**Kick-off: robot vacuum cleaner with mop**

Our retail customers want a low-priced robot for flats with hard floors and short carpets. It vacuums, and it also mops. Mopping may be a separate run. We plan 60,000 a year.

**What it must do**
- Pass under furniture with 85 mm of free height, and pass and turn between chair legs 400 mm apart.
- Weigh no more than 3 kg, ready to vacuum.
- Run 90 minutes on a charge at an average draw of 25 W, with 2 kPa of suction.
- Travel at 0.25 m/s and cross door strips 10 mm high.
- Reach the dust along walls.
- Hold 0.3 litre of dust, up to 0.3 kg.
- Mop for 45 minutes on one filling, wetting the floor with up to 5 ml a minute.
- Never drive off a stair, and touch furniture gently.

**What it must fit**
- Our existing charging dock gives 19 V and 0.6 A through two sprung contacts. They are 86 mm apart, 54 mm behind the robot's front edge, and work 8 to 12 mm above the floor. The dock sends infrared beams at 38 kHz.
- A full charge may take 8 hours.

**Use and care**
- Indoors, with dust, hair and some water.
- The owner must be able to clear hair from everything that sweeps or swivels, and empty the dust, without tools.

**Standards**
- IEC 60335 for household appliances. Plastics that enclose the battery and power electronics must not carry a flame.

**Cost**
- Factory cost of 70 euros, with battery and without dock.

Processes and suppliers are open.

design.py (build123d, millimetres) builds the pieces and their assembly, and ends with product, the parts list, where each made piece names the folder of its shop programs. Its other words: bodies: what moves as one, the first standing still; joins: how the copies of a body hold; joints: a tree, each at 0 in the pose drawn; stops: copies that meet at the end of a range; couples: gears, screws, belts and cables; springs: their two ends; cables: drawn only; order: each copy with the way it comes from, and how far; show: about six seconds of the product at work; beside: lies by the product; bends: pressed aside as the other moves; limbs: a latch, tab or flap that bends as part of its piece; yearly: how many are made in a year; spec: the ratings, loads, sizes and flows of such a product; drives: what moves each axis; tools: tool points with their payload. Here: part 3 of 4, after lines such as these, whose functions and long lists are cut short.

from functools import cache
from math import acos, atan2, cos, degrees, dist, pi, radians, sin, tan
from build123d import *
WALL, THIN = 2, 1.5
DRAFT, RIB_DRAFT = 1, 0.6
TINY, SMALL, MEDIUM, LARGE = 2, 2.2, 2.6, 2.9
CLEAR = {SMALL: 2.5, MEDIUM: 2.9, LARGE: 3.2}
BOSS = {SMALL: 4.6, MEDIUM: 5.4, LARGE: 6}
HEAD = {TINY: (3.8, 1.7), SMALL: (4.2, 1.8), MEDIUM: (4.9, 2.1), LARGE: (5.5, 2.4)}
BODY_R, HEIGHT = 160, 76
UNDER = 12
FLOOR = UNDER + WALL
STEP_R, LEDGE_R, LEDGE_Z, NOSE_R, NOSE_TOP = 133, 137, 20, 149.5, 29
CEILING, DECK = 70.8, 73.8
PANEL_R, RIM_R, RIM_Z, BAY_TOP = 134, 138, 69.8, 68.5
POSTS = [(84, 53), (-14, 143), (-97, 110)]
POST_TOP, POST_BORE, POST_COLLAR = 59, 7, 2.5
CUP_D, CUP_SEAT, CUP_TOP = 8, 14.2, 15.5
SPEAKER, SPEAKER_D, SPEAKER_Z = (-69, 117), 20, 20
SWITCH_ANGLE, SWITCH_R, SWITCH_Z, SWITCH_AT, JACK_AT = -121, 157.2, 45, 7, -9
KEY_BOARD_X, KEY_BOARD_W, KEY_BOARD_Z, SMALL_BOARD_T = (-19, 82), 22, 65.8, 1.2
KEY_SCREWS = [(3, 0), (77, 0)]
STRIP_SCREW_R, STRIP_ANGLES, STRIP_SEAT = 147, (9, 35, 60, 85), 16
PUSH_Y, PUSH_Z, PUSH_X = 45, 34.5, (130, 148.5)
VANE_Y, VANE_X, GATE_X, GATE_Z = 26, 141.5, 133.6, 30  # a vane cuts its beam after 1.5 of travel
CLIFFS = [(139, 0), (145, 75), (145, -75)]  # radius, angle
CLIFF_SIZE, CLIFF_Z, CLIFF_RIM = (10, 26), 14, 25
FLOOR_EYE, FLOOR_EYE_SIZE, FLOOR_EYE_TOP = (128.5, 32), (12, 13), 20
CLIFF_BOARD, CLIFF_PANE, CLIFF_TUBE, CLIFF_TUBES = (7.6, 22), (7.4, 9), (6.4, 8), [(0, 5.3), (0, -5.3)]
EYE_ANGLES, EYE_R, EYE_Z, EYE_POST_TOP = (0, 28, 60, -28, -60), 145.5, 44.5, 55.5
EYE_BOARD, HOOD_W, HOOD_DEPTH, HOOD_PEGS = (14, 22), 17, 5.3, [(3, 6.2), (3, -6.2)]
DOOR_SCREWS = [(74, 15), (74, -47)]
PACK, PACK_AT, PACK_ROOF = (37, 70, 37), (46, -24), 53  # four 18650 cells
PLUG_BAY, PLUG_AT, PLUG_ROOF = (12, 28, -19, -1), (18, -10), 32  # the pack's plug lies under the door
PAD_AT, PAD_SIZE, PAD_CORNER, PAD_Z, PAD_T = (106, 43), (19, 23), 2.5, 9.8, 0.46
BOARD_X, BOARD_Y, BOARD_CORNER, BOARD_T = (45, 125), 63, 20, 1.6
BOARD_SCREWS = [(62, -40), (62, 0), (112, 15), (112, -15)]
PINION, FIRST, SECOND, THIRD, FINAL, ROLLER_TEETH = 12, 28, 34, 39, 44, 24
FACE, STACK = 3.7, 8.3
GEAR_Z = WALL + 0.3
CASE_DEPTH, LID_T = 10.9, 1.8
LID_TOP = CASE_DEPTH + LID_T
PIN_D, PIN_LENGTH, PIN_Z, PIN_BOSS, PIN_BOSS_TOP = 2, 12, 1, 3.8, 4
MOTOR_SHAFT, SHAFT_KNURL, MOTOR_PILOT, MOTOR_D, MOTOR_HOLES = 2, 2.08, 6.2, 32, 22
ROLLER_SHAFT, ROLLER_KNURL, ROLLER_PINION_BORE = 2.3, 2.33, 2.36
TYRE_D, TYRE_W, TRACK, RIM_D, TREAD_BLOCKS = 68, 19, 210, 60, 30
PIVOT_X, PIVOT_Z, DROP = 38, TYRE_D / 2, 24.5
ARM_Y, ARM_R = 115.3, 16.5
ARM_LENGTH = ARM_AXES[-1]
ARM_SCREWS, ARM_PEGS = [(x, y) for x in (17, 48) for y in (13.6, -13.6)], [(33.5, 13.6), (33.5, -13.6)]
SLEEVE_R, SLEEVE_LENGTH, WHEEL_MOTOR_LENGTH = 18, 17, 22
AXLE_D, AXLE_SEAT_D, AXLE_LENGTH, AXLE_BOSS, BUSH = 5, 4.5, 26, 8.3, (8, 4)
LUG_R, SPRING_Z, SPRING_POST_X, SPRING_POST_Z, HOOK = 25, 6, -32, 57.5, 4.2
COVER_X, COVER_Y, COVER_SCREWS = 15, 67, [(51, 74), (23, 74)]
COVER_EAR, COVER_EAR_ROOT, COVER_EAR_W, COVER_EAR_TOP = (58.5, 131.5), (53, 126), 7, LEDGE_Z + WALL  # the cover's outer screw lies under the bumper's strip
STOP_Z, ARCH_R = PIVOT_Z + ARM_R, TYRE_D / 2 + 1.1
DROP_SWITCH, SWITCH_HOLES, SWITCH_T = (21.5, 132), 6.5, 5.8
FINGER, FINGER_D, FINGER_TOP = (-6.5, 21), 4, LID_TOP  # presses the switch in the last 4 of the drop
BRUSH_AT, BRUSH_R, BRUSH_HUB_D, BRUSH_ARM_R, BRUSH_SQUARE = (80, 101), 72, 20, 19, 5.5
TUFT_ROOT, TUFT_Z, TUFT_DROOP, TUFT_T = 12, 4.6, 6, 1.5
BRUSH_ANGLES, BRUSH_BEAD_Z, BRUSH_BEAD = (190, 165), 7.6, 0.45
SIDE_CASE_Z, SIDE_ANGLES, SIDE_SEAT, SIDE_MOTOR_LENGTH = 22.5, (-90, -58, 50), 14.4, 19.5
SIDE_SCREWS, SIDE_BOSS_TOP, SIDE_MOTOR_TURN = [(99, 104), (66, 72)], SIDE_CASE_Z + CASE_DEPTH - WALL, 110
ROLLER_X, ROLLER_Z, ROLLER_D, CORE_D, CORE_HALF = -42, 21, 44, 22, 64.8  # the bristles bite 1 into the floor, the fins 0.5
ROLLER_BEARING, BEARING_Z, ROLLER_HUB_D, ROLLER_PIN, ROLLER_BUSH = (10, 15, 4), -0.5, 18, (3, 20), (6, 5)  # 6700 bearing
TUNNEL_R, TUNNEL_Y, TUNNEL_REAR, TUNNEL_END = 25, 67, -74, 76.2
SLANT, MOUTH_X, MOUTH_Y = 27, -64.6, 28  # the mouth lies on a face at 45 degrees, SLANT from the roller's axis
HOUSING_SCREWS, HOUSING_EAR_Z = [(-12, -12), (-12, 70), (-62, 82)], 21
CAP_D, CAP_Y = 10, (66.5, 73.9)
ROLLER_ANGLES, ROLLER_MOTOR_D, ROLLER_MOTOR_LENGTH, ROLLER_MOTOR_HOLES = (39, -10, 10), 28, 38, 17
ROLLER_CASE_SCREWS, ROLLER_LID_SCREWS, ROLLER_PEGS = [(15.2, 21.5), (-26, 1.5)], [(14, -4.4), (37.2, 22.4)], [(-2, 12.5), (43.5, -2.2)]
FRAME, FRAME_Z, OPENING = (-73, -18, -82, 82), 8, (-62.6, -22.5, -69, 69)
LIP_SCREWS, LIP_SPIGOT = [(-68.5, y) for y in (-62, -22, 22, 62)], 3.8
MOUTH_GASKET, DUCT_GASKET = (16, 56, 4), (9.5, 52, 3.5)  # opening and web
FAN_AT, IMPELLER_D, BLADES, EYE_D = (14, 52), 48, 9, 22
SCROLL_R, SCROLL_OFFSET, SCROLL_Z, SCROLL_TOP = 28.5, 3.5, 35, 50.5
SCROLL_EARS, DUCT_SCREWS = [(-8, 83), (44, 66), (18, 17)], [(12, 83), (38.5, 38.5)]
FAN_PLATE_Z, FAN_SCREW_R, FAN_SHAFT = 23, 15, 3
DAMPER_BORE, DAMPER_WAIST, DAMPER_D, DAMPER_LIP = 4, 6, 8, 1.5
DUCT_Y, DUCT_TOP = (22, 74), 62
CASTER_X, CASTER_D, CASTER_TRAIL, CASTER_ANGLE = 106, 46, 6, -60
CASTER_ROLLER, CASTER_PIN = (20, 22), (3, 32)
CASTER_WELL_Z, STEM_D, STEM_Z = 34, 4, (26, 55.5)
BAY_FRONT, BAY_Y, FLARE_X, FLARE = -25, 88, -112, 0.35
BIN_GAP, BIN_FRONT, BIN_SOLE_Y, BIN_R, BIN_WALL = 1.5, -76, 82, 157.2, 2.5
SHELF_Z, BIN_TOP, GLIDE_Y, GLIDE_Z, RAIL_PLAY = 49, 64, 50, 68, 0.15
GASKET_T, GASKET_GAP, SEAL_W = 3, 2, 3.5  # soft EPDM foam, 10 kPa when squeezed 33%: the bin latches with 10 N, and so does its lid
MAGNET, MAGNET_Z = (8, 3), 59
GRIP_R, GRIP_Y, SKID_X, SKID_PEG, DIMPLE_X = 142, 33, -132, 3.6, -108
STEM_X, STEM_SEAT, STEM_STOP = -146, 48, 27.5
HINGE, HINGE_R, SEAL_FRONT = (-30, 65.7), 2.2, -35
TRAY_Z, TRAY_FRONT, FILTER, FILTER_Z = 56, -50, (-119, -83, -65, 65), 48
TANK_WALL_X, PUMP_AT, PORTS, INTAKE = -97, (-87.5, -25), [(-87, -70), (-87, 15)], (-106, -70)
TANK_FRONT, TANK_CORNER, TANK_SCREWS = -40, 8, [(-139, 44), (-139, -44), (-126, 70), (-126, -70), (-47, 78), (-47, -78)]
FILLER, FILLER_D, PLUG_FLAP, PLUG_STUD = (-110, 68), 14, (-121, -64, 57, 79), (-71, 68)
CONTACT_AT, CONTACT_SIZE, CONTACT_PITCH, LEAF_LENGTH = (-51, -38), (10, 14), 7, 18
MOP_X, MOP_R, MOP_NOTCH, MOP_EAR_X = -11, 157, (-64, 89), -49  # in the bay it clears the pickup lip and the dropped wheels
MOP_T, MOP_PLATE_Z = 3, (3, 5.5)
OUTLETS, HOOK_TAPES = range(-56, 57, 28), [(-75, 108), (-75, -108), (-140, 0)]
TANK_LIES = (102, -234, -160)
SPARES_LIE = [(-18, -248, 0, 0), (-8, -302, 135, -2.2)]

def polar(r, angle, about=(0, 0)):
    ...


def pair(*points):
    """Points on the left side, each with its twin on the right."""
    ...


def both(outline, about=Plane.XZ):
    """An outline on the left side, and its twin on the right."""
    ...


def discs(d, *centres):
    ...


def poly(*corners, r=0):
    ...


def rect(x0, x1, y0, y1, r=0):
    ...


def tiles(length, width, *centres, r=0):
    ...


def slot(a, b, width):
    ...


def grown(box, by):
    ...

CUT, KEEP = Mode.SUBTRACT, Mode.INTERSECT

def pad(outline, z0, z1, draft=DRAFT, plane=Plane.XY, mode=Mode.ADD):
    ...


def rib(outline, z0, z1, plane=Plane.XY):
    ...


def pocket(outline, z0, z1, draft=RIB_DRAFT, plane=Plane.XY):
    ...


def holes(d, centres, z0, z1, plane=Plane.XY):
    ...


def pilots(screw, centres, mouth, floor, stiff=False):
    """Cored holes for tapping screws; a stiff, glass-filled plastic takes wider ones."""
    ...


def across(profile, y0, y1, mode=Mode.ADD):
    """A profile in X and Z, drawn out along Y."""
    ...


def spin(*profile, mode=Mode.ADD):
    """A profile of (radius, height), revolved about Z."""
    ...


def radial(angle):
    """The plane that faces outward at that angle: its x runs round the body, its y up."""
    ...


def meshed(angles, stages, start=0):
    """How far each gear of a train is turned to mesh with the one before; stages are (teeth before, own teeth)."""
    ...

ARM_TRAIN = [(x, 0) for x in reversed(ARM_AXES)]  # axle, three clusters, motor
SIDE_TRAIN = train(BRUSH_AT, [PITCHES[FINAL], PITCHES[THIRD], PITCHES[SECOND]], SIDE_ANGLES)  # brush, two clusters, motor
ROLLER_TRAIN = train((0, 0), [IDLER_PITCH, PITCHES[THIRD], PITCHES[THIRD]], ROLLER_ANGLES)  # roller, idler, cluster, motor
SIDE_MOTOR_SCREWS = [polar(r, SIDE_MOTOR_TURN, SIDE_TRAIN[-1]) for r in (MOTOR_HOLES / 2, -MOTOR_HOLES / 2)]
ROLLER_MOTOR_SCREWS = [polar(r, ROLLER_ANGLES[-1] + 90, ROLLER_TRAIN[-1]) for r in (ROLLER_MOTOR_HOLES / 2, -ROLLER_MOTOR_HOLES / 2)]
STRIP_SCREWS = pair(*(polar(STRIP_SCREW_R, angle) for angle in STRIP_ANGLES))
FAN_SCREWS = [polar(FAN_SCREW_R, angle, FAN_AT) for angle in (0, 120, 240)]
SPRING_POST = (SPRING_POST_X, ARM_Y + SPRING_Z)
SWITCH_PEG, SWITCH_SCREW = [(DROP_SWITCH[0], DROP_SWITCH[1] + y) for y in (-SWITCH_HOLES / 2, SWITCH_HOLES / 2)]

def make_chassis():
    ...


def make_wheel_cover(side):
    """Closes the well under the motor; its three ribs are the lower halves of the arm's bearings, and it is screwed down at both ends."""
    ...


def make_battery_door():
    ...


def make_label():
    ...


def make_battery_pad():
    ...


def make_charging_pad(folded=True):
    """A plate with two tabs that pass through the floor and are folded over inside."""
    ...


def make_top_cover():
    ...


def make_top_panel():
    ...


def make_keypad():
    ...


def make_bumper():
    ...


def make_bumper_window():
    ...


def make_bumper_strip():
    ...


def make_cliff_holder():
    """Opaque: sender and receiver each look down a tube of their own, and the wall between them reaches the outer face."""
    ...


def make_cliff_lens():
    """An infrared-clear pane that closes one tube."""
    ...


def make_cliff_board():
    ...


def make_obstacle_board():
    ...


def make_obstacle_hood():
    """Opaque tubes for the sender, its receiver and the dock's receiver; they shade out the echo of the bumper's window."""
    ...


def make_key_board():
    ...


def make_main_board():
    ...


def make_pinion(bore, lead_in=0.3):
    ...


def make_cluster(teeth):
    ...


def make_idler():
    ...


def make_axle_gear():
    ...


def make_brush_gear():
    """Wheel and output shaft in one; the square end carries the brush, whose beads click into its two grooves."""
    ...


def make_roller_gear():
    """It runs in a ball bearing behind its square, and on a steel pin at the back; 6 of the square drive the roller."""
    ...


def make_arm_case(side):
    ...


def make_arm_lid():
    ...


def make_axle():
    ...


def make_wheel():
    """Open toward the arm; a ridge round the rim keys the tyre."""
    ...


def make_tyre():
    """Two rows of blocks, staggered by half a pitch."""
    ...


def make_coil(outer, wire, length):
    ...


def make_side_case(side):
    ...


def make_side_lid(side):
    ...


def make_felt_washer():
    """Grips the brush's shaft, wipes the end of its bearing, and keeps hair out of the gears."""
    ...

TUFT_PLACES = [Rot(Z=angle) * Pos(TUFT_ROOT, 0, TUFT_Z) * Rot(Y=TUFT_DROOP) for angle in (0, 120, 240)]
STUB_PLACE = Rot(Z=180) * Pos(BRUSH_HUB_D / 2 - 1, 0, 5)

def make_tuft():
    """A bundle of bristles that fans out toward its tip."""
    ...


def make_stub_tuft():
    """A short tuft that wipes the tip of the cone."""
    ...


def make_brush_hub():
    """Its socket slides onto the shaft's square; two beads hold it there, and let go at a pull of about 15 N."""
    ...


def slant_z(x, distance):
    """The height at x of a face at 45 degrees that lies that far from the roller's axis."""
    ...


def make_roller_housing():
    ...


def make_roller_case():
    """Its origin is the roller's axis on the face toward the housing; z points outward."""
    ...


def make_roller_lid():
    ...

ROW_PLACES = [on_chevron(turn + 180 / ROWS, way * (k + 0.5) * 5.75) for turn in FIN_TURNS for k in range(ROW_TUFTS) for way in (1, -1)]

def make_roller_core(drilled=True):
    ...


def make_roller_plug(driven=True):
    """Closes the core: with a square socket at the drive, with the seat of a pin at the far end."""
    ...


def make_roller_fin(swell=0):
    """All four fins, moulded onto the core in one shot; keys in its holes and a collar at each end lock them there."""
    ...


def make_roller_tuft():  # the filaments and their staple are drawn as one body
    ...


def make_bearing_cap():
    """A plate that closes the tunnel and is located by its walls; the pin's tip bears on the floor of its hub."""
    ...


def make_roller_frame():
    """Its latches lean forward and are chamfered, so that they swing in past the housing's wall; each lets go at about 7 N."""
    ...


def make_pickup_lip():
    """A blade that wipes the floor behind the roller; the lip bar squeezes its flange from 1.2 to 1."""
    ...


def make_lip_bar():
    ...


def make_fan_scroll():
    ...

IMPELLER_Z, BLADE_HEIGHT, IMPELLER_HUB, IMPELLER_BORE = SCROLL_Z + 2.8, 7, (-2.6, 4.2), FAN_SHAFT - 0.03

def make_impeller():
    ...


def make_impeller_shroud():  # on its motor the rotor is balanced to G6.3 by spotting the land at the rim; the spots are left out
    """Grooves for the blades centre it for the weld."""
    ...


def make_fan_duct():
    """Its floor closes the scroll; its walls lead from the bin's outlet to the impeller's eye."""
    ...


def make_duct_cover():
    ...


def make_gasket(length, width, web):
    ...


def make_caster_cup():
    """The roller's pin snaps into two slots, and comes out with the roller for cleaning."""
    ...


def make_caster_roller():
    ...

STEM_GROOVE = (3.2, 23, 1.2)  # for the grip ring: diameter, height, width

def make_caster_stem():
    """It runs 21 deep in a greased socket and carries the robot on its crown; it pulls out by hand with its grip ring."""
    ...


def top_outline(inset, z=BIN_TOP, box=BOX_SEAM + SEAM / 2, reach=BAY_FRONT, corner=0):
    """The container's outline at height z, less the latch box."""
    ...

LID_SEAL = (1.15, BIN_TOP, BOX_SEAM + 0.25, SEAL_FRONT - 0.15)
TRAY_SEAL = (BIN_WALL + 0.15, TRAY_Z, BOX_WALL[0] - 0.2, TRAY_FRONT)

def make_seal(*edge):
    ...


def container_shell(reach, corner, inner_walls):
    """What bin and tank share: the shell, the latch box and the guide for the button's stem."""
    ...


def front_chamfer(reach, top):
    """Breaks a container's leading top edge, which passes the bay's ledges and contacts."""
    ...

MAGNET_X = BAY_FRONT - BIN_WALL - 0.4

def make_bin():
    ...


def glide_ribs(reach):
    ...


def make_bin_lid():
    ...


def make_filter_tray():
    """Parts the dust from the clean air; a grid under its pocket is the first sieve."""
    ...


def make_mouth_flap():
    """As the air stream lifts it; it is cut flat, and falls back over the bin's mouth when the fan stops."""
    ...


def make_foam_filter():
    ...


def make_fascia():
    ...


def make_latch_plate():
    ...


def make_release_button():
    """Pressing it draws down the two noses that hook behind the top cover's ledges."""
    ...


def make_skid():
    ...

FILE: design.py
def make_tank():
    """Water lies behind the cross wall; the pump stands in the dry room ahead of it."""
    wall = rect(TANK_WALL_X, TANK_WALL_X + 2.4, -BODY_R, BODY_R)
    cradle = tiles(20, 1.8, (PUMP_AT[0], PUMP_AT[1] - 8), (PUMP_AT[0], PUMP_AT[1] + 8))
    with BuildPart() as p:
        container_shell(TANK_FRONT, TANK_CORNER, [(wall, BIN_TOP), (cradle, FLOOR + 10), (discs(3.3, *PORTS), FLOOR + 8), (discs(BOSS[SMALL] + 1, *TANK_SCREWS), BIN_TOP)])
        pocket(tiles(12, 30, PUMP_AT), FLOOR + 1, FLOOR + 11, -RIB_DRAFT)
        pocket(discs(1.7, *PORTS, INTAKE), UNDER - 1, FLOOR + 9)
        pilots(SMALL, TANK_SCREWS, BIN_TOP, SHELF_Z + 4)
        pocket(discs(3.2, *TANK_SCREWS[:4]), UNDER, SHELF_Z + 2.5)
    return p.part


def make_tank_top():
    top = BIN_TOP + WALL
    with BuildPart() as p:
        pad(top_outline(0.1, reach=TANK_FRONT, corner=TANK_CORNER + 0.5), BIN_TOP, top, 0)
        front_chamfer(TANK_FRONT, top)
        glide_ribs(TANK_FRONT)
        pad(discs(FILLER_D + 3, FILLER), BIN_TOP, BIN_TOP - 3)
        pocket(tiles(CONTACT_SIZE[0] + 0.2, CONTACT_SIZE[1] + 0.2, CONTACT_AT), 0, HEIGHT, 0)
        holes(FILLER_D, [FILLER], 0, HEIGHT)
        holes(4, [PLUG_STUD], 0, HEIGHT)
        holes(CLEAR[SMALL], TANK_SCREWS, 0, HEIGHT)
    return p.part


def make_fill_plug():
    top = BIN_TOP + WALL
    with BuildPart() as p:
        pad(rect(*PLUG_FLAP, r=4), top, GLIDE_Z, 5)
        for d, place, neck in ((FILLER_D + 0.6, FILLER, BIN_TOP - 3), (4, PLUG_STUD, BIN_TOP)):  # stopper and tether, each with a bead
            pad(discs(d, place), top, neck, 0)
            pad(discs(d + 0.8, place), neck, neck - 1.5, 20)
        pocket(discs(FILLER_D - 3.4, FILLER), BIN_TOP - 4.5, top, DRAFT)
        holes(1.3, [FILLER], 0, HEIGHT)  # lets air in as the water leaves
        pocket(tiles(1.5, 12, (PLUG_FLAP[0] + 3, FILLER[1]), r=0.6), HEIGHT, GLIDE_Z - 0.8, 0)
    return p.part


@cache
def mop_outline(inset):
    """A segment of a circle, with an ear behind each wheel."""
    x, y = MOP_NOTCH
    with BuildSketch() as s:
        with Locations((MOP_X, 0)):
            Circle(MOP_R - inset)
        add(poly((MOP_EAR_X - inset, 200), (MOP_EAR_X - inset, y + 5 + inset), (x - inset, y - 3 + inset), (x - inset, 3 - y - inset), (MOP_EAR_X - inset, -y - 5 - inset), (MOP_EAR_X - inset, -200), (200, -200), (200, 200)), mode=CUT)
        fillet(s.vertices().filter_by(lambda v: abs(v.Y) > 2 * y - 50), 15 - inset)
        fillet(s.vertices().filter_by(lambda v: abs(v.Y) < y + 10), 6)
    return s.sketch


def make_mop_plate():
    """Two channels on it are welded under the tank: one feeds the pump, the other the outlets."""
    low, high = MOP_PLATE_Z
    channels = lambda width: slot(INTAKE, PORTS[0], width) + slot((PORTS[1][0], OUTLETS[0]), (PORTS[1][0], OUTLETS[-1]), width)
    with BuildPart() as p:
        pad(mop_outline(3), high, low)
        pad(mop_outline(3) - mop_outline(4.5), high, FRAME_Z - 0.5)
        rib(channels(8) + both(rect(-126, -96, 24, 25.6)) + both(rect(-120, -96, 55, 56.6)), high - 0.5, UNDER)
        pocket(channels(4.6), UNDER, high)
        holes(1.2, [(PORTS[1][0], y) for y in OUTLETS], 0, high)
        pocket(tiles(20.4, 40.4, *HOOK_TAPES, r=2), 0, low + 0.8, 0)
    return p.part


def make_mop_pad():
    with BuildPart() as p:
        pad(mop_outline(4), 0, MOP_T, 0)
    return p.part


def make_pad_binding():  # the pad's edge inside the fold is drawn as part of the tape
    """Tape that is folded round the pad's edge; the seam draws it down below the pile, clear of the floor."""
    with BuildPart() as p:
        pad(mop_outline(0) - mop_outline(4), 0.3, MOP_T - 0.2, 0)
    return p.part




@cache
def make_screw(d, length, tapping=True):
    """A pan-head screw with a cross recess: for plastics, or ISO 7045."""
    head_d, head_h = HEAD[d] if tapping else (2 * d, 2.1)
    point = [(d / 2, 0.8 * d - length), (0.1 * d, -length)] if tapping else [(d / 2, 0.3 - length), (d / 2 - 0.3, -length)]
    with BuildPart() as p:
        spin((0, head_h), (head_d / 3, head_h), (head_d / 2, 0.55 * head_h), (head_d / 2, 0), (d / 2, 0), *point, (0, -length))
        pocket(tiles(head_d / 2, 0.6) + tiles(0.6, head_d / 2), head_h, head_h / 3, 0)
    return p.part


@cache
def make_dowel(d, length):
    with BuildPart() as p:
        pad(discs(d), 0, length, 0)
        chamfer(p.edges().filter_by(GeomType.CIRCLE), d / 10)
    return p.part


def make_knurled_pin(d, length):
    with BuildPart() as p:
        add(make_dowel(d, length))
        pad(discs(d + 0.08), 0.4, 4.4, 0)
    return p.part


def make_ring(bore, outer, length):
    with BuildPart() as p:
        pad(discs(outer) - discs(bore), 0, length, 0)
    return p.part


def make_magnet():
    with BuildPart() as p:
        pad(discs(MAGNET[0]), 0, MAGNET[1], 0)
        chamfer(p.edges().filter_by(GeomType.CIRCLE), 0.15)
    return p.part


def make_grip_ring():
    """As the socket squeezes it; free, it is 4.6 across."""
    with BuildPart() as p:
        pad(discs(STEM_D + 0.26) - discs(STEM_GROOVE[0] + 0.25) - rect(0, STEM_D, -0.2, 0.2), 0, STEM_GROOVE[2] - 0.2, 0)
    return p.part


def make_damper():
    bore, waist, lip = DAMPER_BORE / 2, DAMPER_WAIST / 2, DAMPER_D / 2
    with BuildPart() as p:
        spin((bore, -DAMPER_LIP), (lip, -DAMPER_LIP), (lip, 0), (waist, 0), (waist, WALL), (lip, WALL), (lip, WALL + DAMPER_LIP), (bore, WALL + DAMPER_LIP))
    return p.part


def make_shoulder_screw():
    """Its shoulder seats on the boss, so that the damper isn't crushed."""
    shoulder = WALL + 2 * DAMPER_LIP
    with BuildPart() as p:
        add(make_screw(MEDIUM, shoulder + 7))
        pad(discs(DAMPER_BORE), 0, -shoulder, 0)
        pad(discs(DAMPER_D), 0, 0.6, 0)
    return p.part


def make_motor_can(d, length, pilot, spacing, shaft, encoder=False):
    """A brushed motor; its origin is the middle of the mounting face, and the shaft points along +z."""
    with BuildPart() as p:
        pad(discs(d), -length, 0, 0)
        chamfer(p.edges().group_by(Axis.Z)[-1], 0.6)
        pad(discs(pilot), 0, 1.9, 0)
        pad(discs(8), -length, -length - 1.5, 0)
        pad(tiles(2.5, 0.5, (0, d / 3), (0, -d / 3)), -length, -length - 3.5, 0)
        if encoder:  # the Hall board on the terminals, with its socket
            pad(discs(d - 4), -length - 1.5, -length - 2.7, 0)
            pad(tiles(4.5, 12, (-9.5, 0)), -length - 2.7, -length - 7.5, 0)
        holes(2.5, pair((0, spacing / 2)), -3.5, 0)
        holes(shaft + 0.1, [(0, 0)], -length - 3, 2)
    return p.part


def make_motor_shaft(d, knurl, length, reach, encoder=False):
    """Knurled under the pinion; its tail lies open, and stands on the anvil while the pinion goes on."""
    with BuildPart() as p:
        pad(discs(d), -length - (6.5 if encoder else 1), reach, 0)
        pad(discs(knurl), reach - FACE - 0.5, reach, 0)
        if encoder:  # the magnet disc
            pad(discs(12), -length - 4, -length - 6.5, 0)
    return p.part


def make_fan_stator():
    """The bearing tube and windings on a steel plate that carries the driver."""
    screws = [polar(FAN_SCREW_R, angle) for angle in (0, 120, 240)]
    with BuildPart() as p:
        pad(discs(2 * FAN_SCREW_R + 6), -1.2, 0, 0)
        pad(discs(18), 0, 8, 0)
        pad(tiles(10, 4, (0, -15)), 0, 4, 0)
        holes(FAN_SHAFT + 0.1, [(0, 0)], -2, 8)
        holes(CLEAR[SMALL], screws, -2, 0)
    return p.part


def make_fan_rotor():
    with BuildPart() as p:
        spin((0, -0.5), (FAN_SHAFT / 2, -0.5), (FAN_SHAFT / 2, 8.5), (9.4, 8.5), (9.4, 1.5), (11.5, 1.5), (11.5, 10), (FAN_SHAFT / 2, 10), (FAN_SHAFT / 2, 19), (0, 19))
    return p.part


def make_block(length, width, height, r=0):
    with BuildPart() as p:
        pad(tiles(length, width, r=r), 0, height, 0)
    return p.part


def make_battery():
    """Four cells in a square, in a sleeve with their protection board."""
    length, width, height = PACK
    with BuildPart() as p:
        across(rect(-length / 2, length / 2, 0, height, r=9), -width / 2, width / 2)
    return p.part


def make_filter():
    """Pleats in a frame, with a tab to pull it out by."""
    x0, x1, y0, y1 = FILTER
    height, pitch = TRAY_Z + WALL - FILTER_Z, 4
    folds = [(y, 1 if k % 2 else height - 1) for k, y in enumerate(range(y0 + 1, y1, pitch // 2))]
    with BuildPart() as p:
        pad(rect(*FILTER, r=1.5) - rect(*grown(FILTER, -THIN)), 0, height, 0)
        pad(poly(*[(y, z - 0.9) for y, z in folds], *[(y, z + 0.9) for y, z in reversed(folds)]), x0 + 1, x1 - 1, 0, Plane.YZ)
        pad(rect(x1 - THIN, x1 - 0.7, -10, 10), height, height + 5.5, 0)
    return p.part


def make_speaker():
    with BuildPart() as p:
        spin((0, 1), (SPEAKER_D / 2 - 2, 0.6), (SPEAKER_D / 2 - 2, 0), (SPEAKER_D / 2, 0), (SPEAKER_D / 2, 2.5), (6, 3), (6, 5), (0, 5))
    return p.part


def make_floor_sensor():
    with BuildPart() as p:
        rib(tiles(FLOOR_EYE_SIZE[0] - 0.1, FLOOR_EYE_SIZE[1] - 0.1, r=1), FLOOR_EYE_TOP, UNDER + 0.5)
        pad(tiles(FLOOR_EYE_SIZE[0], FLOOR_EYE_SIZE[1] + 2.6, r=1), FLOOR_EYE_TOP, FLOOR_EYE_TOP + 1.2, 0)
    return p.part


def make_light_gate():
    with BuildPart() as p:
        pad(rect(-3, 9.4, -3, 3) + rect(3.4, 9.4, -6.5, 6.5), 0, 2, 0)
        pad(both(rect(3.4, 9.4, 2.5, 6.5)), 2, 11, 0)
        holes(CLEAR[SMALL], [(0, 0)], 0, 2)
    return p.part


def make_drop_switch():
    """It lies on its side; its origin is between its two mounting holes."""
    with BuildPart() as p:
        pad(rect(-1.5, 5, -6.4, 6.4), -SWITCH_T / 2, SWITCH_T / 2, 0)
        pad(tiles(3.5, 0.5, *[(-3.25, y) for y in (-5, 0, 5)]), -0.5, 0.5, 0)
        holes(TINY + 0.05, pair((0, SWITCH_HOLES / 2)), -SWITCH_T, SWITCH_T)
    return p.part


def make_switch_lever():
    """As the arm's finger presses it; free, its nose stands 2.5 further out."""
    nose = PIVOT_X - FINGER[0] * cos(radians(DROP)) - FINGER[1] * sin(radians(DROP)) - FINGER_D / 2 - DROP_SWITCH[0] + 0.4
    with BuildPart() as p:
        pad(poly((5, 5.8), (6.3, 5.8), (8.3, -2), (nose, -4), (nose, -5.4), (9, -6.4), (8.9, -6.1), (nose - 0.3, -5.2), (nose - 0.3, -4.2), (8, -2.2), (6, 5.5), (5, 5.5)), -1.8, 1.8, 0)
    return p.part


def snap_in_body(length, width, depth, panel):
    """A body for a panel's cut-out, with a sprung wing at each end that catches behind the panel."""
    half = length / 2
    pad(tiles(length - 2.6, width), -depth, 0, 0)
    pad(tiles(length, width), -1.2, 0, 0)
    pad(tiles(length, width), -depth, 1.4 - depth, 0)
    for way in (1, -1):
        across(poly((way * (half - 0.6), 1 - depth), (way * half, 1 - depth), (way * (half + 0.7), -panel), (way * (half + 0.1), -panel)), -2, 2)


def make_battery_plug():  # socket and plug are drawn as one body
    with BuildPart() as p:
        snap_in_body(11, 5, 10, WALL + 0.05)
        pad(tiles(14, 7), 0, 1.2, 0)
        pad(tiles(10, 5), 1.2, 8, 0)
    return p.part

def make_rocker_switch():
    with BuildPart() as p:
        snap_in_body(13.2, 8.4, 11, WALL - 0.05)
        pad(tiles(15, 10.5, r=0.8), 0, 1.2, 0)
        across(poly((-5, 1.2), (5, 1.2), (5, 2.6), (0, 1.7), (-5, 1.5)), -3.2, 3.2)
        pad(tiles(0.6, 3.6, (-2.5, 0), (2.5, 0)), -11, -15, 0)
    return p.part


def make_jack():
    """For a 5.5 x 2.1 plug, with an M8 x 1 thread."""
    with BuildPart() as p:
        spin((0, -13), (3.25, -13), (3.25, -8), (4, -8), (4, 0), (5, 0), (5, 2), (2.8, 2), (2.8, -9), (1, -9), (1, 0), (0, 0))
    return p.part


def make_jack_nut():
    with BuildPart() as p:
        pad(poly(*[polar(7.5, angle) for angle in range(0, 360, 60)]) - discs(8), 0, 4, 0)
        spin((0, 0), (6.5, 0), (7.6, 0.8), (7.6, 3.2), (6.5, 4), (0, 4), mode=KEEP)
    return p.part


def make_pump():
    with BuildPart() as p:
        pad(tiles(12, 30), 0, 14, 0)
        pad(discs(3, (0, -11), (0, 11)), 14, 18, 0)
    return p.part


def make_tank_contacts():
    """Two pads in a block that is glued into the tank's top from inside."""
    length, width = CONTACT_SIZE
    with BuildPart() as p:
        pad(tiles(length + 3, width + 3), -1.2, 0, 0)
        pad(tiles(length, width), 0, WALL, 0)
        pad(tiles(length - 2, 4, *pair((0, CONTACT_PITCH / 2)), r=1), WALL, WALL + 0.2, 0)
    return p.part


def make_bay_contacts():
    """Two vee-shaped leaves, as the bin or the tank presses them; free, they stand 1.2 further out, and their ramps lie at 25 degrees."""
    half, nose = LEAF_LENGTH / 2 - 1, BIN_TOP + WALL + 0.05
    vee = [(-half, BAY_TOP), (-0.5, nose), (0.5, nose), (half, BAY_TOP)]
    with BuildPart() as p:
        pad(tiles(LEAF_LENGTH, CONTACT_SIZE[1]), CEILING, BAY_TOP, 0)
        for y in (CONTACT_PITCH / 2, -CONTACT_PITCH / 2):
            across(poly(*vee, *[(x, z + 0.25) for x, z in reversed(vee)]), y - 1.5, y + 1.5)
    return p.part



ON_BACK = Location(Plane((0, 0, HEIGHT), x_dir=(0, -1, 0), z_dir=(0, 0, -1)))
TANK = Pos(*TANK_LIES[:2], GLIDE_Z - HEIGHT) * Rot(Z=TANK_LIES[2]) * ON_BACK
TUFT_SAG = (BRUSH_R - TUFT_ROOT) * sin(radians(TUFT_DROOP)) + TUFT_T / 2 - TUFT_Z
SPARES = [Pos(x, y, TUFT_SAG - (BRUSH_R / 2 + 3.7) * sin(radians(tip))) * Rot(Z=turn) * Rot(Y=tip) for x, y, turn, tip in SPARES_LIE]
SIDES, OVER = (1, -1), Rot(X=180)


def at(centres, z, frame=ON_BACK, turn=Location()):
    return [frame * Pos(x, y, z) * turn for x, y in centres]


def facing(origin, x_dir, z_dir, frame=ON_BACK):
    return frame * Location(Plane(origin, x_dir=x_dir, z_dir=z_dir))


def geared(frame, axes, turns, over):
    """The places of a train's gears in their case; each gear marked in over lies with its wheel toward the lid."""
    return [frame * Pos(x, y, GEAR_Z + STACK * flipped) * Rot(Z=turn) * Rot(X=180 * flipped) for (x, y), turn, flipped in zip(axes, turns, over)]


ARMS = [facing((PIVOT_X, side * ARM_Y, PIVOT_Z), (-cos(radians(DROP)), 0, -sin(radians(DROP))), (0, side, 0)) for side in SIDES]
ARM_STAGES = [(teeth, PINION) for teeth in (FINAL, THIRD, SECOND, FIRST)]
ARM_GEARS = [geared(arm, ARM_TRAIN, meshed([180] * 4, ARM_STAGES), (1, 0, 1, 0, 0)) for arm in ARMS]
WHEELS = [arm * Pos(ARM_LENGTH, 0, TRACK / 2 - ARM_Y) for arm in ARMS]
SIDE_CASE = ON_BACK * Pos(Z=SIDE_CASE_Z)
SIDE_GEARS = [geared(SIDE_CASE, [(x, side * y) for x, y in SIDE_TRAIN], meshed([side * a for a in SIDE_ANGLES], ARM_STAGES[:3], turn), (1, 0, 1, 1)) for side, turn in zip(SIDES, BRUSH_ANGLES)]
SIDE_MOTORS = [SIDE_CASE * Pos(SIDE_TRAIN[-1][0], side * SIDE_TRAIN[-1][1], SIDE_SEAT) * Rot(Z=side * SIDE_MOTOR_TURN + 90) * OVER for side in SIDES]
BRUSHES = [ON_BACK * Pos(BRUSH_AT[0], side * BRUSH_AT[1]) * Rot(Z=turn) for side, turn in zip(SIDES, BRUSH_ANGLES)] + SPARES
ROLLER = facing((ROLLER_X, 0, ROLLER_Z), (1, 0, 0), (0, -1, 0))
ROLLER_CASE = ROLLER * Pos(Z=TUNNEL_Y + THIN)
ROLLER_GEARS = geared(ROLLER_CASE, ROLLER_TRAIN, meshed(ROLLER_ANGLES, [(ROLLER_TEETH, THIRD), (THIRD, PINION), (THIRD, PINION)]), (1, 1, 0, 0))
ROLLER_MOTOR = ROLLER_CASE * Pos(*ROLLER_TRAIN[-1]) * Rot(Z=ROLLER_ANGLES[-1])
ROLLER_TURNED = ROLLER * Rot(Z=42)
BEARING_CAP = ROLLER * Pos(Z=-CAP_Y[0])
FAN = ON_BACK * Pos(*FAN_AT)
CASTER = ON_BACK * Pos(CASTER_X, 0) * Rot(Z=CASTER_ANGLE)
CASTER_AXLE = facing((-CASTER_TRAIL, 0, CASTER_ROLLER[0] / 2), (1, 0, 0), (0, 1, 0), CASTER)
CLIFF_PLACES = [ON_BACK * Rot(Z=angle) * Pos(r, 0) for r, angle in CLIFFS]
EYES = [facing((EYE_R, 0, EYE_Z + EYE_BOARD[0] / 2), (0, 0, 1), (1, 0, 0), ON_BACK * Rot(Z=angle)) for angle in EYE_ANGLES]
PANEL = ON_BACK * Location(radial(SWITCH_ANGLE)) * Pos(0, SWITCH_Z, SWITCH_R)
MOUTH = facing((MOUTH_X, 0, slant_z(MOUTH_X, SLANT)), (1, 0, 1), (-1, 0, 1))
DUCT_MOUTH = facing((BAY_FRONT + GASKET_GAP, sum(DUCT_Y) / 2, (SCROLL_TOP + WALL + DUCT_TOP) / 2), (0, 0, 1), (-1, 0, 0))
HINGE_PINS = [facing((HINGE[0], side * (BAY_Y - BIN_GAP + 0.6), HINGE[1]), (1, 0, 0), (0, -side, 0)) for side in SIDES]
DROP_SWITCHES = [ON_BACK * Pos(DROP_SWITCH[0], side * DROP_SWITCH[1], STOP_Z + WALL + SWITCH_T / 2) * Rot(X=90 - 90 * side) for side in SIDES]
CONTAINERS = [ON_BACK, TANK]


def spot(frame, *point):
    return tuple((frame * Pos(*point)).position)


def way(frame, *direction):
    return tuple(Vector(spot(frame, *direction)) - frame.position)


def spring_ends(side):
    """Where the coils of an arm's spring begin and end; its loops reach HOOK further, round the two screws."""
    lug, post = Vector(spot(ARMS[side < 0], 0, side * LUG_R, SPRING_Z)), Vector(spot(ON_BACK, SPRING_POST[0], side * SPRING_POST[1], SPRING_POST_Z))
    along = (post - lug).normalized()
    return lug + along * (HOOK - SMALL / 2), post - along * (HOOK - SMALL / 2)


# Springs: outer diameter, wire, fitted length, free length, coils; they are drawn as tubes, without hooks
# Both lengths of the arm's spring are those of its coils, without the loops; it is wound just open, so it has no initial tension.
#   It gives 335 N mm at ride height (5.8 of the tyre's 8.8 N) and 150 at full drop. With the reaction of the rated 150 N mm that is
#   less than the weight's moment at every angle, so the arm stays on its stop; only a sill's peak torque lifts the body over it.
ARM_SPRING = (5.8, 0.8, (spring_ends(1)[1] - spring_ends(1)[0]).length, 43, 52)
BUMPER_SPRING = (6, 0.45, PUSH_X[1] - PUSH_X[0] - 0.1, 22, 11)
BUTTON_SPRING = (6.6, 0.55, GLIDE_Z - WALL - STEM_SEAT, 24, 9)


if __name__ == "__main__":
    small, small_short, small_long = make_screw(SMALL, 6.5), make_screw(SMALL, 6), make_screw(SMALL, 9.5)
    medium, medium_long = make_screw(MEDIUM, 8), make_screw(MEDIUM, 10)
    motor_screw, gear_pin = make_screw(2.5, 5, False), make_dowel(PIN_D, PIN_LENGTH)
    pinion, first, second, third = make_pinion(MOTOR_SHAFT), make_cluster(FIRST), make_cluster(SECOND), make_cluster(THIRD)
    arm_lid, axle_gear, axle, wheel, tyre = make_arm_lid(), make_axle_gear(), make_axle(), make_wheel(), make_tyre()
    brush_gear, hub, tuft, stub, roller_tuft = make_brush_gear(), make_brush_hub(), make_tuft(), make_stub_tuft(), make_roller_tuft()
    roller_pin, roller_bush = make_knurled_pin(*ROLLER_PIN), make_ring(ROLLER_PIN[0] + 0.05, *ROLLER_BUSH)
    holder, lens, cliff_board, eye_board, hood = make_cliff_holder(), make_cliff_lens(), make_cliff_board(), make_obstacle_board(), make_obstacle_hood()
    contact, damper, shoulder_screw = make_charging_pad(), make_damper(), make_shoulder_screw()
    fascia, latch_plate, button = make_fascia(), make_latch_plate(), make_release_button()
    assembly = Compound(children=[
        ON_BACK * make_chassis(),  # Chassis-1
        ON_BACK * make_top_cover(),  # Top cover-1
        ON_BACK * make_top_panel(),  # Top panel-1
        *[place * make_screw(LARGE, 9.5) for place in at(pair(*POSTS), POST_TOP - WALL, turn=OVER)],  # Case screw
        ON_BACK * make_keypad(),  # Keypad-1
        ON_BACK * Pos(Z=KEY_BOARD_Z) * make_key_board(),  # Key board-1
        *[place * small for place in at(KEY_SCREWS, KEY_BOARD_Z, turn=OVER)],  # Key board screw
        ON_BACK * Pos(Z=POST_TOP) * make_main_board(),  # Main board-1
        *[place * small_short for place in at(BOARD_SCREWS, POST_TOP + BOARD_T)],  # Board screw
        ON_BACK * Pos(*PACK_AT, FLOOR) * make_battery(),  # Battery-1
        ON_BACK * Pos(*PLUG_AT, PLUG_ROOF + WALL) * Rot(Z=90) * make_battery_plug(),  # Battery plug-1
        ON_BACK * Pos(PACK_AT[0], PACK_AT[1] + 8, PACK_ROOF - GASKET_T) * make_battery_pad(),  # Battery pad-1
        ON_BACK * make_battery_door(),  # Battery door-1
        ON_BACK * Pos(Z=UNDER + 0.1) * make_label(),  # Label-1
        *[place * medium for place in at(DOOR_SCREWS, CUP_SEAT, turn=OVER)],  # Door screw
        *[place * contact for place in at(pair(PAD_AT), PAD_Z)],  # Charging pad
        ON_BACK * Pos(*SPEAKER, SPEAKER_Z) * make_speaker(),  # Speaker-1
        PANEL * Pos(SWITCH_AT, 0) * make_rocker_switch(),  # Power switch-1
        PANEL * Pos(JACK_AT, 0) * make_jack(),  # Charging jack-1
        PANEL * Pos(JACK_AT, 0, -1.9) * OVER * make_jack_nut(),  # Jack nut-1
        *[place * holder for place in CLIFF_PLACES],  # Cliff holder
        *[place * lens for cliff in CLIFF_PLACES for place in at(CLIFF_TUBES, CLIFF_Z, cliff)],  # Cliff lens
        *[place * Pos(Z=CLIFF_RIM + 1.2 + SMALL_BOARD_T) * OVER * cliff_board for place in CLIFF_PLACES],  # Cliff board
        *[place * eye_board for place in EYES],  # Obstacle board
        *[place * Pos(Z=SMALL_BOARD_T) * hood for place in EYES],  # Obstacle hood
        *[ON_BACK * Rot(Z=side * FLOOR_EYE[1]) * Pos(FLOOR_EYE[0], 0) * make_floor_sensor() for side in SIDES],  # Floor sensor

        ON_BACK * make_bumper(),  # Bumper-1
        ON_BACK * make_bumper_window(),  # Bumper window-1
        ON_BACK * make_bumper_strip(),  # Bumper strip-1
        *[place * small_long for place in at(STRIP_SCREWS, STRIP_SEAT, turn=OVER)],  # Strip screw
        *[facing((PUSH_X[0] + 0.1, side * PUSH_Y, PUSH_Z), (0, 1, 0), (1, 0, 0)) * make_coil(*BUMPER_SPRING[:3]) for side in SIDES],  # Bumper spring
        *[place * make_light_gate() for place in at(pair((GATE_X, VANE_Y)), GATE_Z)],  # Light gate
        *[place * small for place in at(pair((GATE_X, VANE_Y)), GATE_Z + WALL)],  # Gate screw

        ARMS[0] * make_arm_case(1),  # Left arm case-1
        ARMS[1] * make_arm_case(-1),  # Right arm case-1
        *[arm * arm_lid for arm in ARMS],  # Arm lid
        *[place * small for arm in ARMS for place in at(ARM_SCREWS, LID_TOP, arm)],  # Arm screw
        *[arm * make_motor_can(MOTOR_D, WHEEL_MOTOR_LENGTH, MOTOR_PILOT, MOTOR_HOLES, MOTOR_SHAFT, True) for arm in ARMS],  # Wheel motor
        *[arm * make_motor_shaft(MOTOR_SHAFT, SHAFT_KNURL, WHEEL_MOTOR_LENGTH, GEAR_Z + FACE + 0.3, True) for arm in ARMS],  # Wheel motor rotor
        *[place * motor_screw for arm in ARMS for place in at(pair((0, MOTOR_HOLES / 2)), WALL, arm)],  # Wheel motor screw
        *[place * gear_pin for arm in ARMS for place in at(ARM_TRAIN[1:-1], PIN_Z, arm)],  # Arm pin
        *[gears[4] * pinion for gears in ARM_GEARS],  # Motor pinion
        *[gears[3] * first for gears in ARM_GEARS],  # First cluster
        *[gears[2] * second for gears in ARM_GEARS],  # Second cluster
        *[gears[1] * third for gears in ARM_GEARS],  # Third cluster
        *[gears[0] * axle_gear for gears in ARM_GEARS],  # Axle gear
        *[arm * Pos(ARM_LENGTH, 0, GEAR_Z + STACK - 1.2) * axle for arm in ARMS],  # Axle
        *[arm * Pos(ARM_LENGTH, 0, z) * make_ring(AXLE_D + 0.05, *BUSH) for arm in ARMS for z in (-AXLE_BOSS, WALL - BUSH[1])],  # Axle bush
        *[place * wheel for place in WHEELS],  # Wheel
        *[place * tyre for place in WHEELS],  # Tyre
        ON_BACK * make_wheel_cover(1),  # Left wheel cover-1
        ON_BACK * make_wheel_cover(-1),  # Right wheel cover-1
        *[place * medium for place in at(pair(*COVER_SCREWS), CUP_SEAT, turn=OVER) + at(pair(COVER_EAR), LEDGE_Z, turn=OVER)],  # Cover screw
        *[Location(Plane(lug, z_dir=post - lug)) * make_coil(*ARM_SPRING[:3]) for lug, post in map(spring_ends, SIDES)],  # Arm spring
        *[arm * Pos(0, side * LUG_R, SPRING_Z + 0.6) * small for arm, side in zip(ARMS, SIDES)],  # Lug screw
        *[place * small for place in at(pair(SPRING_POST), SPRING_POST_Z + 0.6)],  # Post screw
        *[place * make_drop_switch() for place in DROP_SWITCHES],  # Drop switch
        *[place * make_switch_lever() for place in DROP_SWITCHES],  # Drop switch lever
        *[place * make_screw(TINY, 10) for place in at(pair(SWITCH_SCREW), STOP_Z + WALL + SWITCH_T)],  # Switch screw

        SIDE_CASE * make_side_case(1),  # Left brush case-1
        SIDE_CASE * make_side_case(-1),  # Right brush case-1
        SIDE_CASE * make_side_lid(1),  # Left brush lid-1
        SIDE_CASE * make_side_lid(-1),  # Right brush lid-1
        *[place * medium_long for place in at(pair(*SIDE_SCREWS), LID_TOP, SIDE_CASE)],  # Brush case screw
        *[place * make_motor_can(MOTOR_D, SIDE_MOTOR_LENGTH, MOTOR_PILOT, MOTOR_HOLES, MOTOR_SHAFT) for place in SIDE_MOTORS],  # Brush motor
        *[place * make_motor_shaft(MOTOR_SHAFT, SHAFT_KNURL, SIDE_MOTOR_LENGTH, 8) for place in SIDE_MOTORS],  # Brush motor rotor
        *[place * make_screw(2.5, 4, False) for place in at(pair(*SIDE_MOTOR_SCREWS), CASE_DEPTH + 2.2, SIDE_CASE, OVER)],  # Brush motor screw
        *[place * gear_pin for place in at(pair(*SIDE_TRAIN[1:-1]), PIN_Z, SIDE_CASE)],  # Brush pin
        *[gears[3] * pinion for gears in SIDE_GEARS],  # Motor pinion
        *[gears[2] * second for gears in SIDE_GEARS],  # Second cluster
        *[gears[1] * third for gears in SIDE_GEARS],  # Third cluster
        *[gears[0] * brush_gear for gears in SIDE_GEARS],  # Brush gear
        *[place * make_felt_washer() for place in at(pair(BRUSH_AT), FLOOR - 1.5)],  # Felt washer
        *[place * hub for place in BRUSHES],  # Brush hub
        *[place * arm * tuft for place in BRUSHES for arm in TUFT_PLACES],  # Tuft
        *[place * STUB_PLACE * stub for place in BRUSHES],  # Stub tuft

        ON_BACK * make_roller_housing(),  # Roller housing-1
        *[place * medium for place in at(HOUSING_SCREWS, HOUSING_EAR_Z + WALL)],  # Housing screw
        MOUTH * make_gasket(*MOUTH_GASKET),  # Mouth gasket-1
        ROLLER_CASE * make_roller_case(),  # Roller case-1
        ROLLER_CASE * make_roller_lid(),  # Roller lid-1
        *[place * small for place in at(ROLLER_CASE_SCREWS, WALL, ROLLER_CASE) + at(ROLLER_LID_SCREWS, LID_TOP, ROLLER_CASE)],  # Roller case screw
        ROLLER_MOTOR * make_motor_can(ROLLER_MOTOR_D, ROLLER_MOTOR_LENGTH, 10, ROLLER_MOTOR_HOLES, ROLLER_SHAFT),  # Roller motor-1
        ROLLER_MOTOR * make_motor_shaft(ROLLER_SHAFT, ROLLER_KNURL, ROLLER_MOTOR_LENGTH, GEAR_Z + FACE + 0.3),  # Roller motor rotor-1
        *[place * motor_screw for place in at(ROLLER_MOTOR_SCREWS, WALL, ROLLER_CASE)],  # Roller motor screw
        *[place * gear_pin for place in at(ROLLER_TRAIN[1:-1], PIN_Z, ROLLER_CASE)],  # Roller pin
        ROLLER_GEARS[3] * make_pinion(ROLLER_PINION_BORE, 0),  # Roller pinion-1
        ROLLER_GEARS[2] * third,  # Third cluster-5
        ROLLER_GEARS[1] * make_idler(),  # Idler-1
        ROLLER_GEARS[0] * make_roller_gear(),  # Roller gear-1
        ROLLER_CASE * Pos(Z=BEARING_Z) * make_ring(12.6, *ROLLER_BEARING[1:]),  # Roller bearing-1
        ROLLER_CASE * Pos(Z=BEARING_Z) * make_ring(ROLLER_BEARING[0], 12.4, ROLLER_BEARING[2]),  # Roller bearing ring-1
        ROLLER_TURNED * make_roller_core(),  # Roller core-1
        ROLLER * Pos(Z=CORE_HALF) * make_roller_plug(),  # Roller plug-1
        ROLLER * OVER * Pos(Z=CORE_HALF) * make_roller_plug(driven=False),  # Roller end-1
        ROLLER_TURNED * make_roller_fin(),  # Roller fin-1
        *[ROLLER_TURNED * place * roller_tuft for place in ROW_PLACES],  # Roller tuft
        ROLLER * OVER * Pos(Z=CAP_Y[1] - 1.3 - ROLLER_PIN[1]) * roller_pin,  # Roller stub-1
        ROLLER_CASE * Pos(Z=CASE_DEPTH + ROLLER_BUSH[1] - ROLLER_PIN[1]) * roller_pin,  # Roller stub-2
        BEARING_CAP * make_bearing_cap(),  # Bearing cap-1
        BEARING_CAP * OVER * roller_bush,  # Roller bush-1
        ROLLER_CASE * Pos(Z=CASE_DEPTH) * roller_bush,  # Roller bush-2
        ON_BACK * make_roller_frame(),  # Roller frame-1
        ON_BACK * make_pickup_lip(),  # Pickup lip-1
        ON_BACK * make_lip_bar(),  # Lip bar-1
        *[place * small for place in at(LIP_SCREWS, FRAME_Z + 1.9, turn=OVER)],  # Lip screw

        ON_BACK * make_fan_scroll(),  # Fan scroll-1
        *[place * damper for place in at(SCROLL_EARS, SCROLL_Z)],  # Fan damper
        *[place * shoulder_screw for place in at(SCROLL_EARS, SCROLL_Z + WALL + DAMPER_LIP)],  # Scroll screw
        FAN * Pos(Z=FAN_PLATE_Z) * make_fan_stator(),  # Fan motor-1
        FAN * Pos(Z=FAN_PLATE_Z) * make_fan_rotor(),  # Fan motor rotor-1
        *[place * small for place in at(FAN_SCREWS, FAN_PLATE_Z - 1.2, turn=OVER)],  # Fan screw
        FAN * Pos(Z=IMPELLER_Z) * make_impeller(),  # Impeller-1
        FAN * Pos(Z=IMPELLER_Z) * make_impeller_shroud(),  # Impeller shroud-1
        ON_BACK * make_fan_duct(),  # Fan duct-1
        ON_BACK * make_duct_cover(),  # Duct cover-1
        *[place * small for place in at(DUCT_SCREWS, SCROLL_TOP + WALL)],  # Duct screw
        DUCT_MOUTH * make_gasket(*DUCT_GASKET),  # Duct gasket-1

        CASTER * make_caster_cup(),  # Caster cup-1
        CASTER_AXLE * make_caster_roller(),  # Caster roller-1
        CASTER_AXLE * Pos(Z=CASTER_PIN[1] / 2) * OVER * make_dowel(*CASTER_PIN),  # Caster pin-1
        CASTER * Pos(Z=STEM_Z[0]) * make_caster_stem(),  # Caster stem-1
        CASTER * Pos(Z=STEM_Z[0] + STEM_GROOVE[1]) * make_grip_ring(),  # Caster clip-1

        ON_BACK * make_bin(),  # Bin-1
        MOUTH * Pos(Z=GASKET_GAP + BIN_WALL) * make_mouth_flap(),  # Mouth flap-1
        ON_BACK * make_bin_lid(),  # Bin lid-1
        ON_BACK * Pos(Z=BIN_TOP - GASKET_T) * make_seal(*LID_SEAL),  # Lid seal-1
        *[place * make_dowel(PIN_D, 10) for place in HINGE_PINS],  # Hinge pin
        ON_BACK * make_filter_tray(),  # Filter tray-1
        ON_BACK * Pos(Z=TRAY_Z - GASKET_T) * make_seal(*TRAY_SEAL),  # Tray seal-1
        ON_BACK * Pos(Z=FILTER_Z - GASKET_GAP) * make_foam_filter(),  # Foam filter-1
        ON_BACK * Pos(Z=FILTER_Z) * make_filter(),  # Pleated filter-1
        ON_BACK * Pos(SKID_X, 0) * make_skid(),  # Skid-1
        facing((MAGNET_X, 0, MAGNET_Z), (0, 1, 0), (-1, 0, 0)) * make_magnet(),  # Bin magnet-1
        *[place * fascia for place in CONTAINERS],  # Fascia
        *[place * latch_plate for place in CONTAINERS],  # Latch plate
        *[place * button for place in CONTAINERS],  # Release button
        *[place * Pos(STEM_X, 0, STEM_SEAT) * make_coil(*BUTTON_SPRING[:3]) for place in CONTAINERS],  # Button spring

        TANK * make_tank(),  # Tank-1
        TANK * make_tank_top(),  # Tank top-1
        *[place * small_long for place in at(TANK_SCREWS, BIN_TOP + WALL, TANK)],  # Tank screw
        TANK * make_fill_plug(),  # Fill plug-1
        TANK * Pos(*PUMP_AT, FLOOR + 1) * make_pump(),  # Pump-1
        TANK * Pos(*CONTACT_AT, BIN_TOP) * make_tank_contacts(),  # Tank contacts-1
        ON_BACK * Pos(*CONTACT_AT) * make_bay_contacts(),  # Bay contacts-1
        TANK * make_mop_plate(),  # Mop plate-1
        *[place * make_block(20, 40, 0.8, 2) for place in at(HOOK_TAPES, MOP_PLATE_Z[0], TANK)],  # Hook tape
        TANK * make_mop_pad(),  # Mop pad-1
        TANK * make_pad_binding(),  # Pad binding-1
    ])


# The product

BLACK, GREY, WHITE, SMOKE, DARK = "#16171a plastic", "#9a9ea3 plastic", "#e6e4dc plastic", "#4a6072 clear plastic", "#1a1216 plastic"
BLUE = "#24456e clear plastic"
POM, NYLON, GLASS_FILLED, HOUSING = "acetal (POM)", "PA6", "PA6-GF30", "ABS V0"
MADE = {  # material, finish
    "Chassis": (HOUSING, BLACK), "Top cover": (HOUSING, "#2c2e31 plastic"), "Top panel": ("PC", "#3c3f43 plastic"), "Keypad": ("silicone", "#4a4d52 rubber"),
    "Key board": ("FR4", "green"), "Main board": ("FR4", "green"), "Cliff board": ("FR4", "green"), "Obstacle board": ("FR4", "green"),
    "Battery pad": ("foam", "black foam"), "Battery door": (HOUSING, BLACK), "Label": ("PET", "#c9ccd2 plastic"), "Charging pad": ("brass C260", "nickel"),
    "Cliff holder": ("ABS", BLACK), "Cliff lens": ("PC", DARK), "Obstacle hood": ("ABS", BLACK), "Bumper": (HOUSING, BLACK), "Bumper window": ("PC", DARK), "Bumper strip": ("ABS", BLACK),  # the window's PC is a V-0 grade
    "Bumper spring": ("spring steel", "steel"), "Arm spring": ("spring steel", "steel"), "Button spring": ("stainless steel 304", "stainless steel"),
    "Left arm case": (GLASS_FILLED, BLACK), "Right arm case": (GLASS_FILLED, BLACK), "Arm lid": (GLASS_FILLED, BLACK), "Left wheel cover": (HOUSING, BLACK), "Right wheel cover": (HOUSING, BLACK),
    "Motor pinion": (POM, WHITE), "Roller pinion": ("brass C360", "brass"), "First cluster": (POM, WHITE), "Second cluster": (NYLON, WHITE), "Third cluster": (POM, WHITE), "Axle gear": (NYLON, WHITE),
    "Axle": ("cold-heading steel C10C", "zinc steel"), "Wheel": (NYLON, BLACK), "Tyre": ("TPE", "#55534f rubber"),
    "Left brush case": (POM, BLACK), "Right brush case": (POM, BLACK), "Left brush lid": (POM, BLACK), "Right brush lid": (POM, BLACK),
    "Brush gear": (NYLON, WHITE), "Felt washer": ("felt", "grey felt"), "Brush hub": ("TPU", "#a9b0ab plastic"),
    "Roller housing": (HOUSING, BLACK), "Mouth gasket": ("foam", "black foam"), "Roller case": (GLASS_FILLED, BLACK), "Roller lid": (GLASS_FILLED, BLACK),
    "Idler": (NYLON, WHITE), "Roller gear": (POM, WHITE), "Roller core": ("ABS", BLACK), "Roller plug": ("ABS", GREY), "Roller end": ("ABS", GREY), "Roller fin": ("TPE", "#5c5b5a rubber"),
    "Bearing cap": (POM, GREY), "Roller frame": ("ABS", GREY), "Pickup lip": ("TPE", "#2a2a2c rubber"), "Lip bar": ("ABS", BLACK),
    "Fan scroll": ("ABS", "#6f7378 plastic"), "Impeller": (GLASS_FILLED, BLACK), "Impeller shroud": (GLASS_FILLED, BLACK), "Fan duct": (HOUSING, "#6f7378 plastic"),
    "Duct cover": (HOUSING, "#6f7378 plastic"), "Duct gasket": ("foam", "black foam"),
    "Caster cup": (POM, BLACK), "Caster roller": (NYLON, "#cfcabb plastic"), "Caster stem": ("cold-heading steel C10C", "zinc steel"),
    "Bin": ("PC", SMOKE), "Bin lid": ("PC", SMOKE), "Filter tray": ("ABS", "#3a3d42 plastic"), "Foam filter": ("foam", "black foam"), "Skid": ("PC", BLACK),
    "Lid seal": ("foam", "black foam"), "Tray seal": ("foam", "black foam"), "Mouth flap": ("TPU", "#2a2a2c rubber"),
    "Fascia": ("ABS", BLACK), "Latch plate": ("ABS", BLACK), "Release button": ("ABS", BLACK),
    "Tank": ("ABS", BLUE), "Tank top": ("ABS", BLUE), "Fill plug": ("silicone", "#8d90a3 rubber"), "Mop plate": ("ABS", SMOKE),
    "Mop pad": ("fabric", "#7db4de fabric")}
SCREWS = {
    "2.9x9.5": ["Case screw"], "2x10": ["Switch screw"], "2.2x6": ["Board screw"], "2.6x10": ["Brush case screw"], "2.2x9.5": ["Strip screw", "Tank screw"],
    "2.6x8": ["Door screw", "Cover screw", "Housing screw"],
    "2.2x6.5": ["Key board screw", "Gate screw", "Arm screw", "Lug screw", "Post screw", "Roller case screw", "Lip screw", "Fan screw", "Duct screw"]}

STANDARD = {
    **{name: f"TAPPING {size}" for size, names in SCREWS.items() for name in names},
    "Wheel motor screw": "ISO7045 M2.5x5", "Roller motor screw": "ISO7045 M2.5x5", "Brush motor screw": "ISO7045 M2.5x4",  # these go in with thread locker
    **dict.fromkeys(["Arm pin", "Brush pin", "Roller pin"], "ISO2338 2x12"),
    "Hinge pin": "ISO2338 2x10", "Caster pin": "ISO2338 3x32", "Bin magnet": "MAGNET 8x3", "Charging jack": "JACK 5.5x2.1", "Jack nut": "ISO4035 M8x1"}
WHEEL_MOTOR, BRUSH_MOTOR = "DC motor 520, 12 V 6500 rpm 4 W, knurled shaft, with Hall encoder", "DC motor 500, 12 V 5150 rpm 1.5 W, knurled shaft"
BALL_BEARING = "sealed ball bearing 6700-2RS, 10 x 15 x 4"
ROLLER_DRIVE, FAN_MOTOR = "DC motor 380, 14.4 V 9000 rpm 9 W, knurled shaft", "brushless fan motor 14.4 V 22000 rpm 16 W, knurled shaft, with driver board and two ball bearings"
BOUGHT = {  # name, material, finish, grams
    "Wheel motor": (WHEEL_MOTOR, "steel", "zinc steel", 70), "Wheel motor rotor": (WHEEL_MOTOR, "steel", "steel"),
    "Brush motor": (BRUSH_MOTOR, "steel", "zinc steel", 45), "Brush motor rotor": (BRUSH_MOTOR, "steel", "steel"),
    "Roller motor": (ROLLER_DRIVE, "steel", "zinc steel", 80), "Roller motor rotor": (ROLLER_DRIVE, "steel", "steel"),
    "Fan motor": (FAN_MOTOR, "steel", "green", 26), "Fan motor rotor": (FAN_MOTOR, "steel", "zinc steel", 14),
    "Battery": ("lithium-ion pack 4S 18650, 14.4 V 3000 mAh, with protection board and thermistor", "plastic", "#2456b0 plastic", 188),
    "Speaker": ("speaker 20 mm 8 ohm 1 W", "steel", "zinc steel", 4), "Power switch": ("snap-in rocker switch KCD11, 15 x 10.5, 6 A", "plastic", BLACK, 2),
    "Battery plug": ("keyed snap-in panel connector, 3 pins, 3 mm pitch, 5 A", NYLON, BLACK, 2), "Floor sensor": ("reflective infrared sensor module 3.3 V, 12 x 13", "plastic", DARK, 2),
    "Light gate": ("slotted optical switch 3.3 V, 5 mm gap", "plastic", BLACK, 1),
    "Drop switch": ("microswitch 12.8 x 6.5 x 5.8 with bent lever, 30 V 0.1 A", "plastic", BLACK, 1), "Drop switch lever": ("microswitch 12.8 x 6.5 x 5.8 with bent lever, 30 V 0.1 A", "stainless steel 304", "stainless steel"),
    "Axle bush": ("oiled sintered bronze bush 5 x 8 x 4", "bronze", "bronze", 0.8), "Roller bush": ("oiled sintered bronze bush 3 x 6 x 5", "bronze", "bronze", 0.7),
    "Roller bearing": (BALL_BEARING, "steel", "steel", 1.2), "Roller bearing ring": (BALL_BEARING, "steel", "steel", 0.7),
    "Roller stub": ("steel pin 3 x 20, knurled at one end", "stainless steel 304", "stainless steel"), "Caster clip": ("split grip ring for a 4 mm stem", "spring steel", "steel"),
    "Fan damper": ("damper grommet 4 x 8 x 5 for a 6 mm hole, 40 Shore A", "silicone", "#2a2a2c rubber"), "Scroll screw": ("shoulder tapping screw 2.6 x 7, shoulder 4 x 5, washer head", "steel", "zinc steel"),
    "Tuft": ("nylon bristle tuft, 0.2 mm filaments, 60 long", NYLON, "#101012 plastic", 0.3), "Stub tuft": ("nylon bristle tuft, 0.2 mm filaments, 5 long", NYLON, "#101012 plastic", 0.02),
    "Roller tuft": ("nylon bristle tuft, 0.15 mm filaments, 14 long, with wire staple", NYLON, "#101012 plastic", 0.05),
    "Pleated filter": ("pleated HEPA filter 130 x 36 x 10, with pull tab", "paper", "white paper", 11), "Pump": ("diaphragm water pump 5 V 0.5 W, 5 ml/min, with check valve", "plastic", WHITE, 14),
    "Tank contacts": ("contact block, 2 pads, 1 A", "plastic", BLACK, 1), "Bay contacts": ("leaf contact block for sliding entry, 2 poles, 2 mm stroke, 1 A", "plastic", BLACK, 1),
    "Pad binding": ("polyester binding tape 10 mm, folded", "fabric", "#94bbe0 fabric"), "Hook tape": ("self-adhesive hook tape 20 x 40", NYLON, "white plastic", 0.4)}

pieces = {name: {"folder": name.lower().replace(" ", "_"), "material": material, "finish": finish} for name, (material, finish) in MADE.items()}
pieces |= {name: {"bought": size} for name, size in STANDARD.items()}
pieces |= {name: dict(zip(("bought", "material", "finish", "grams"), facts)) for name, facts in BOUGHT.items()}
pieces["Charging pad"]["set"] = True
pieces["Scroll screw"]["threads"] = [{"male": True, "d": MEDIUM, "pitch": -0.9, "from": [0, 0, -5], "to": [0, 0, -12]}]
for name in ("Tuft", "Drop switch lever"):
    pieces[name]["flexible"] = True
for name, spacing in (("Wheel motor", MOTOR_HOLES), ("Brush motor", MOTOR_HOLES), ("Roller motor", ROLLER_MOTOR_HOLES)):
    pieces[name]["threads"] = [{"male": False, "d": 2.5, "pitch": 0.45, "from": [0, y, 0], "to": [0, y, -3.5]} for y in (spacing / 2, -spacing / 2)]


def copies(name, *numbers):
    return [f"{name}-{k}" for k in numbers]


def share(name, count, k):
    """The k-th lot of that many copies, from 0."""
    return copies(name, *range(count * k + 1, count * (k + 1) + 1))


def join(kind, host, guests):
    joins.extend([guest, host, kind] for guest in guests)


def hinge(name, on, frame, *members, **more):
    """A body that turns about the z axis of a frame."""
    bodies[name] = list(members)
    joints.append({"name": name, "type": "hinge", "on": on, "moves": name, "at": spot(frame, 0, 0, 0), "axis": way(frame, 0, 0, 1), **more})
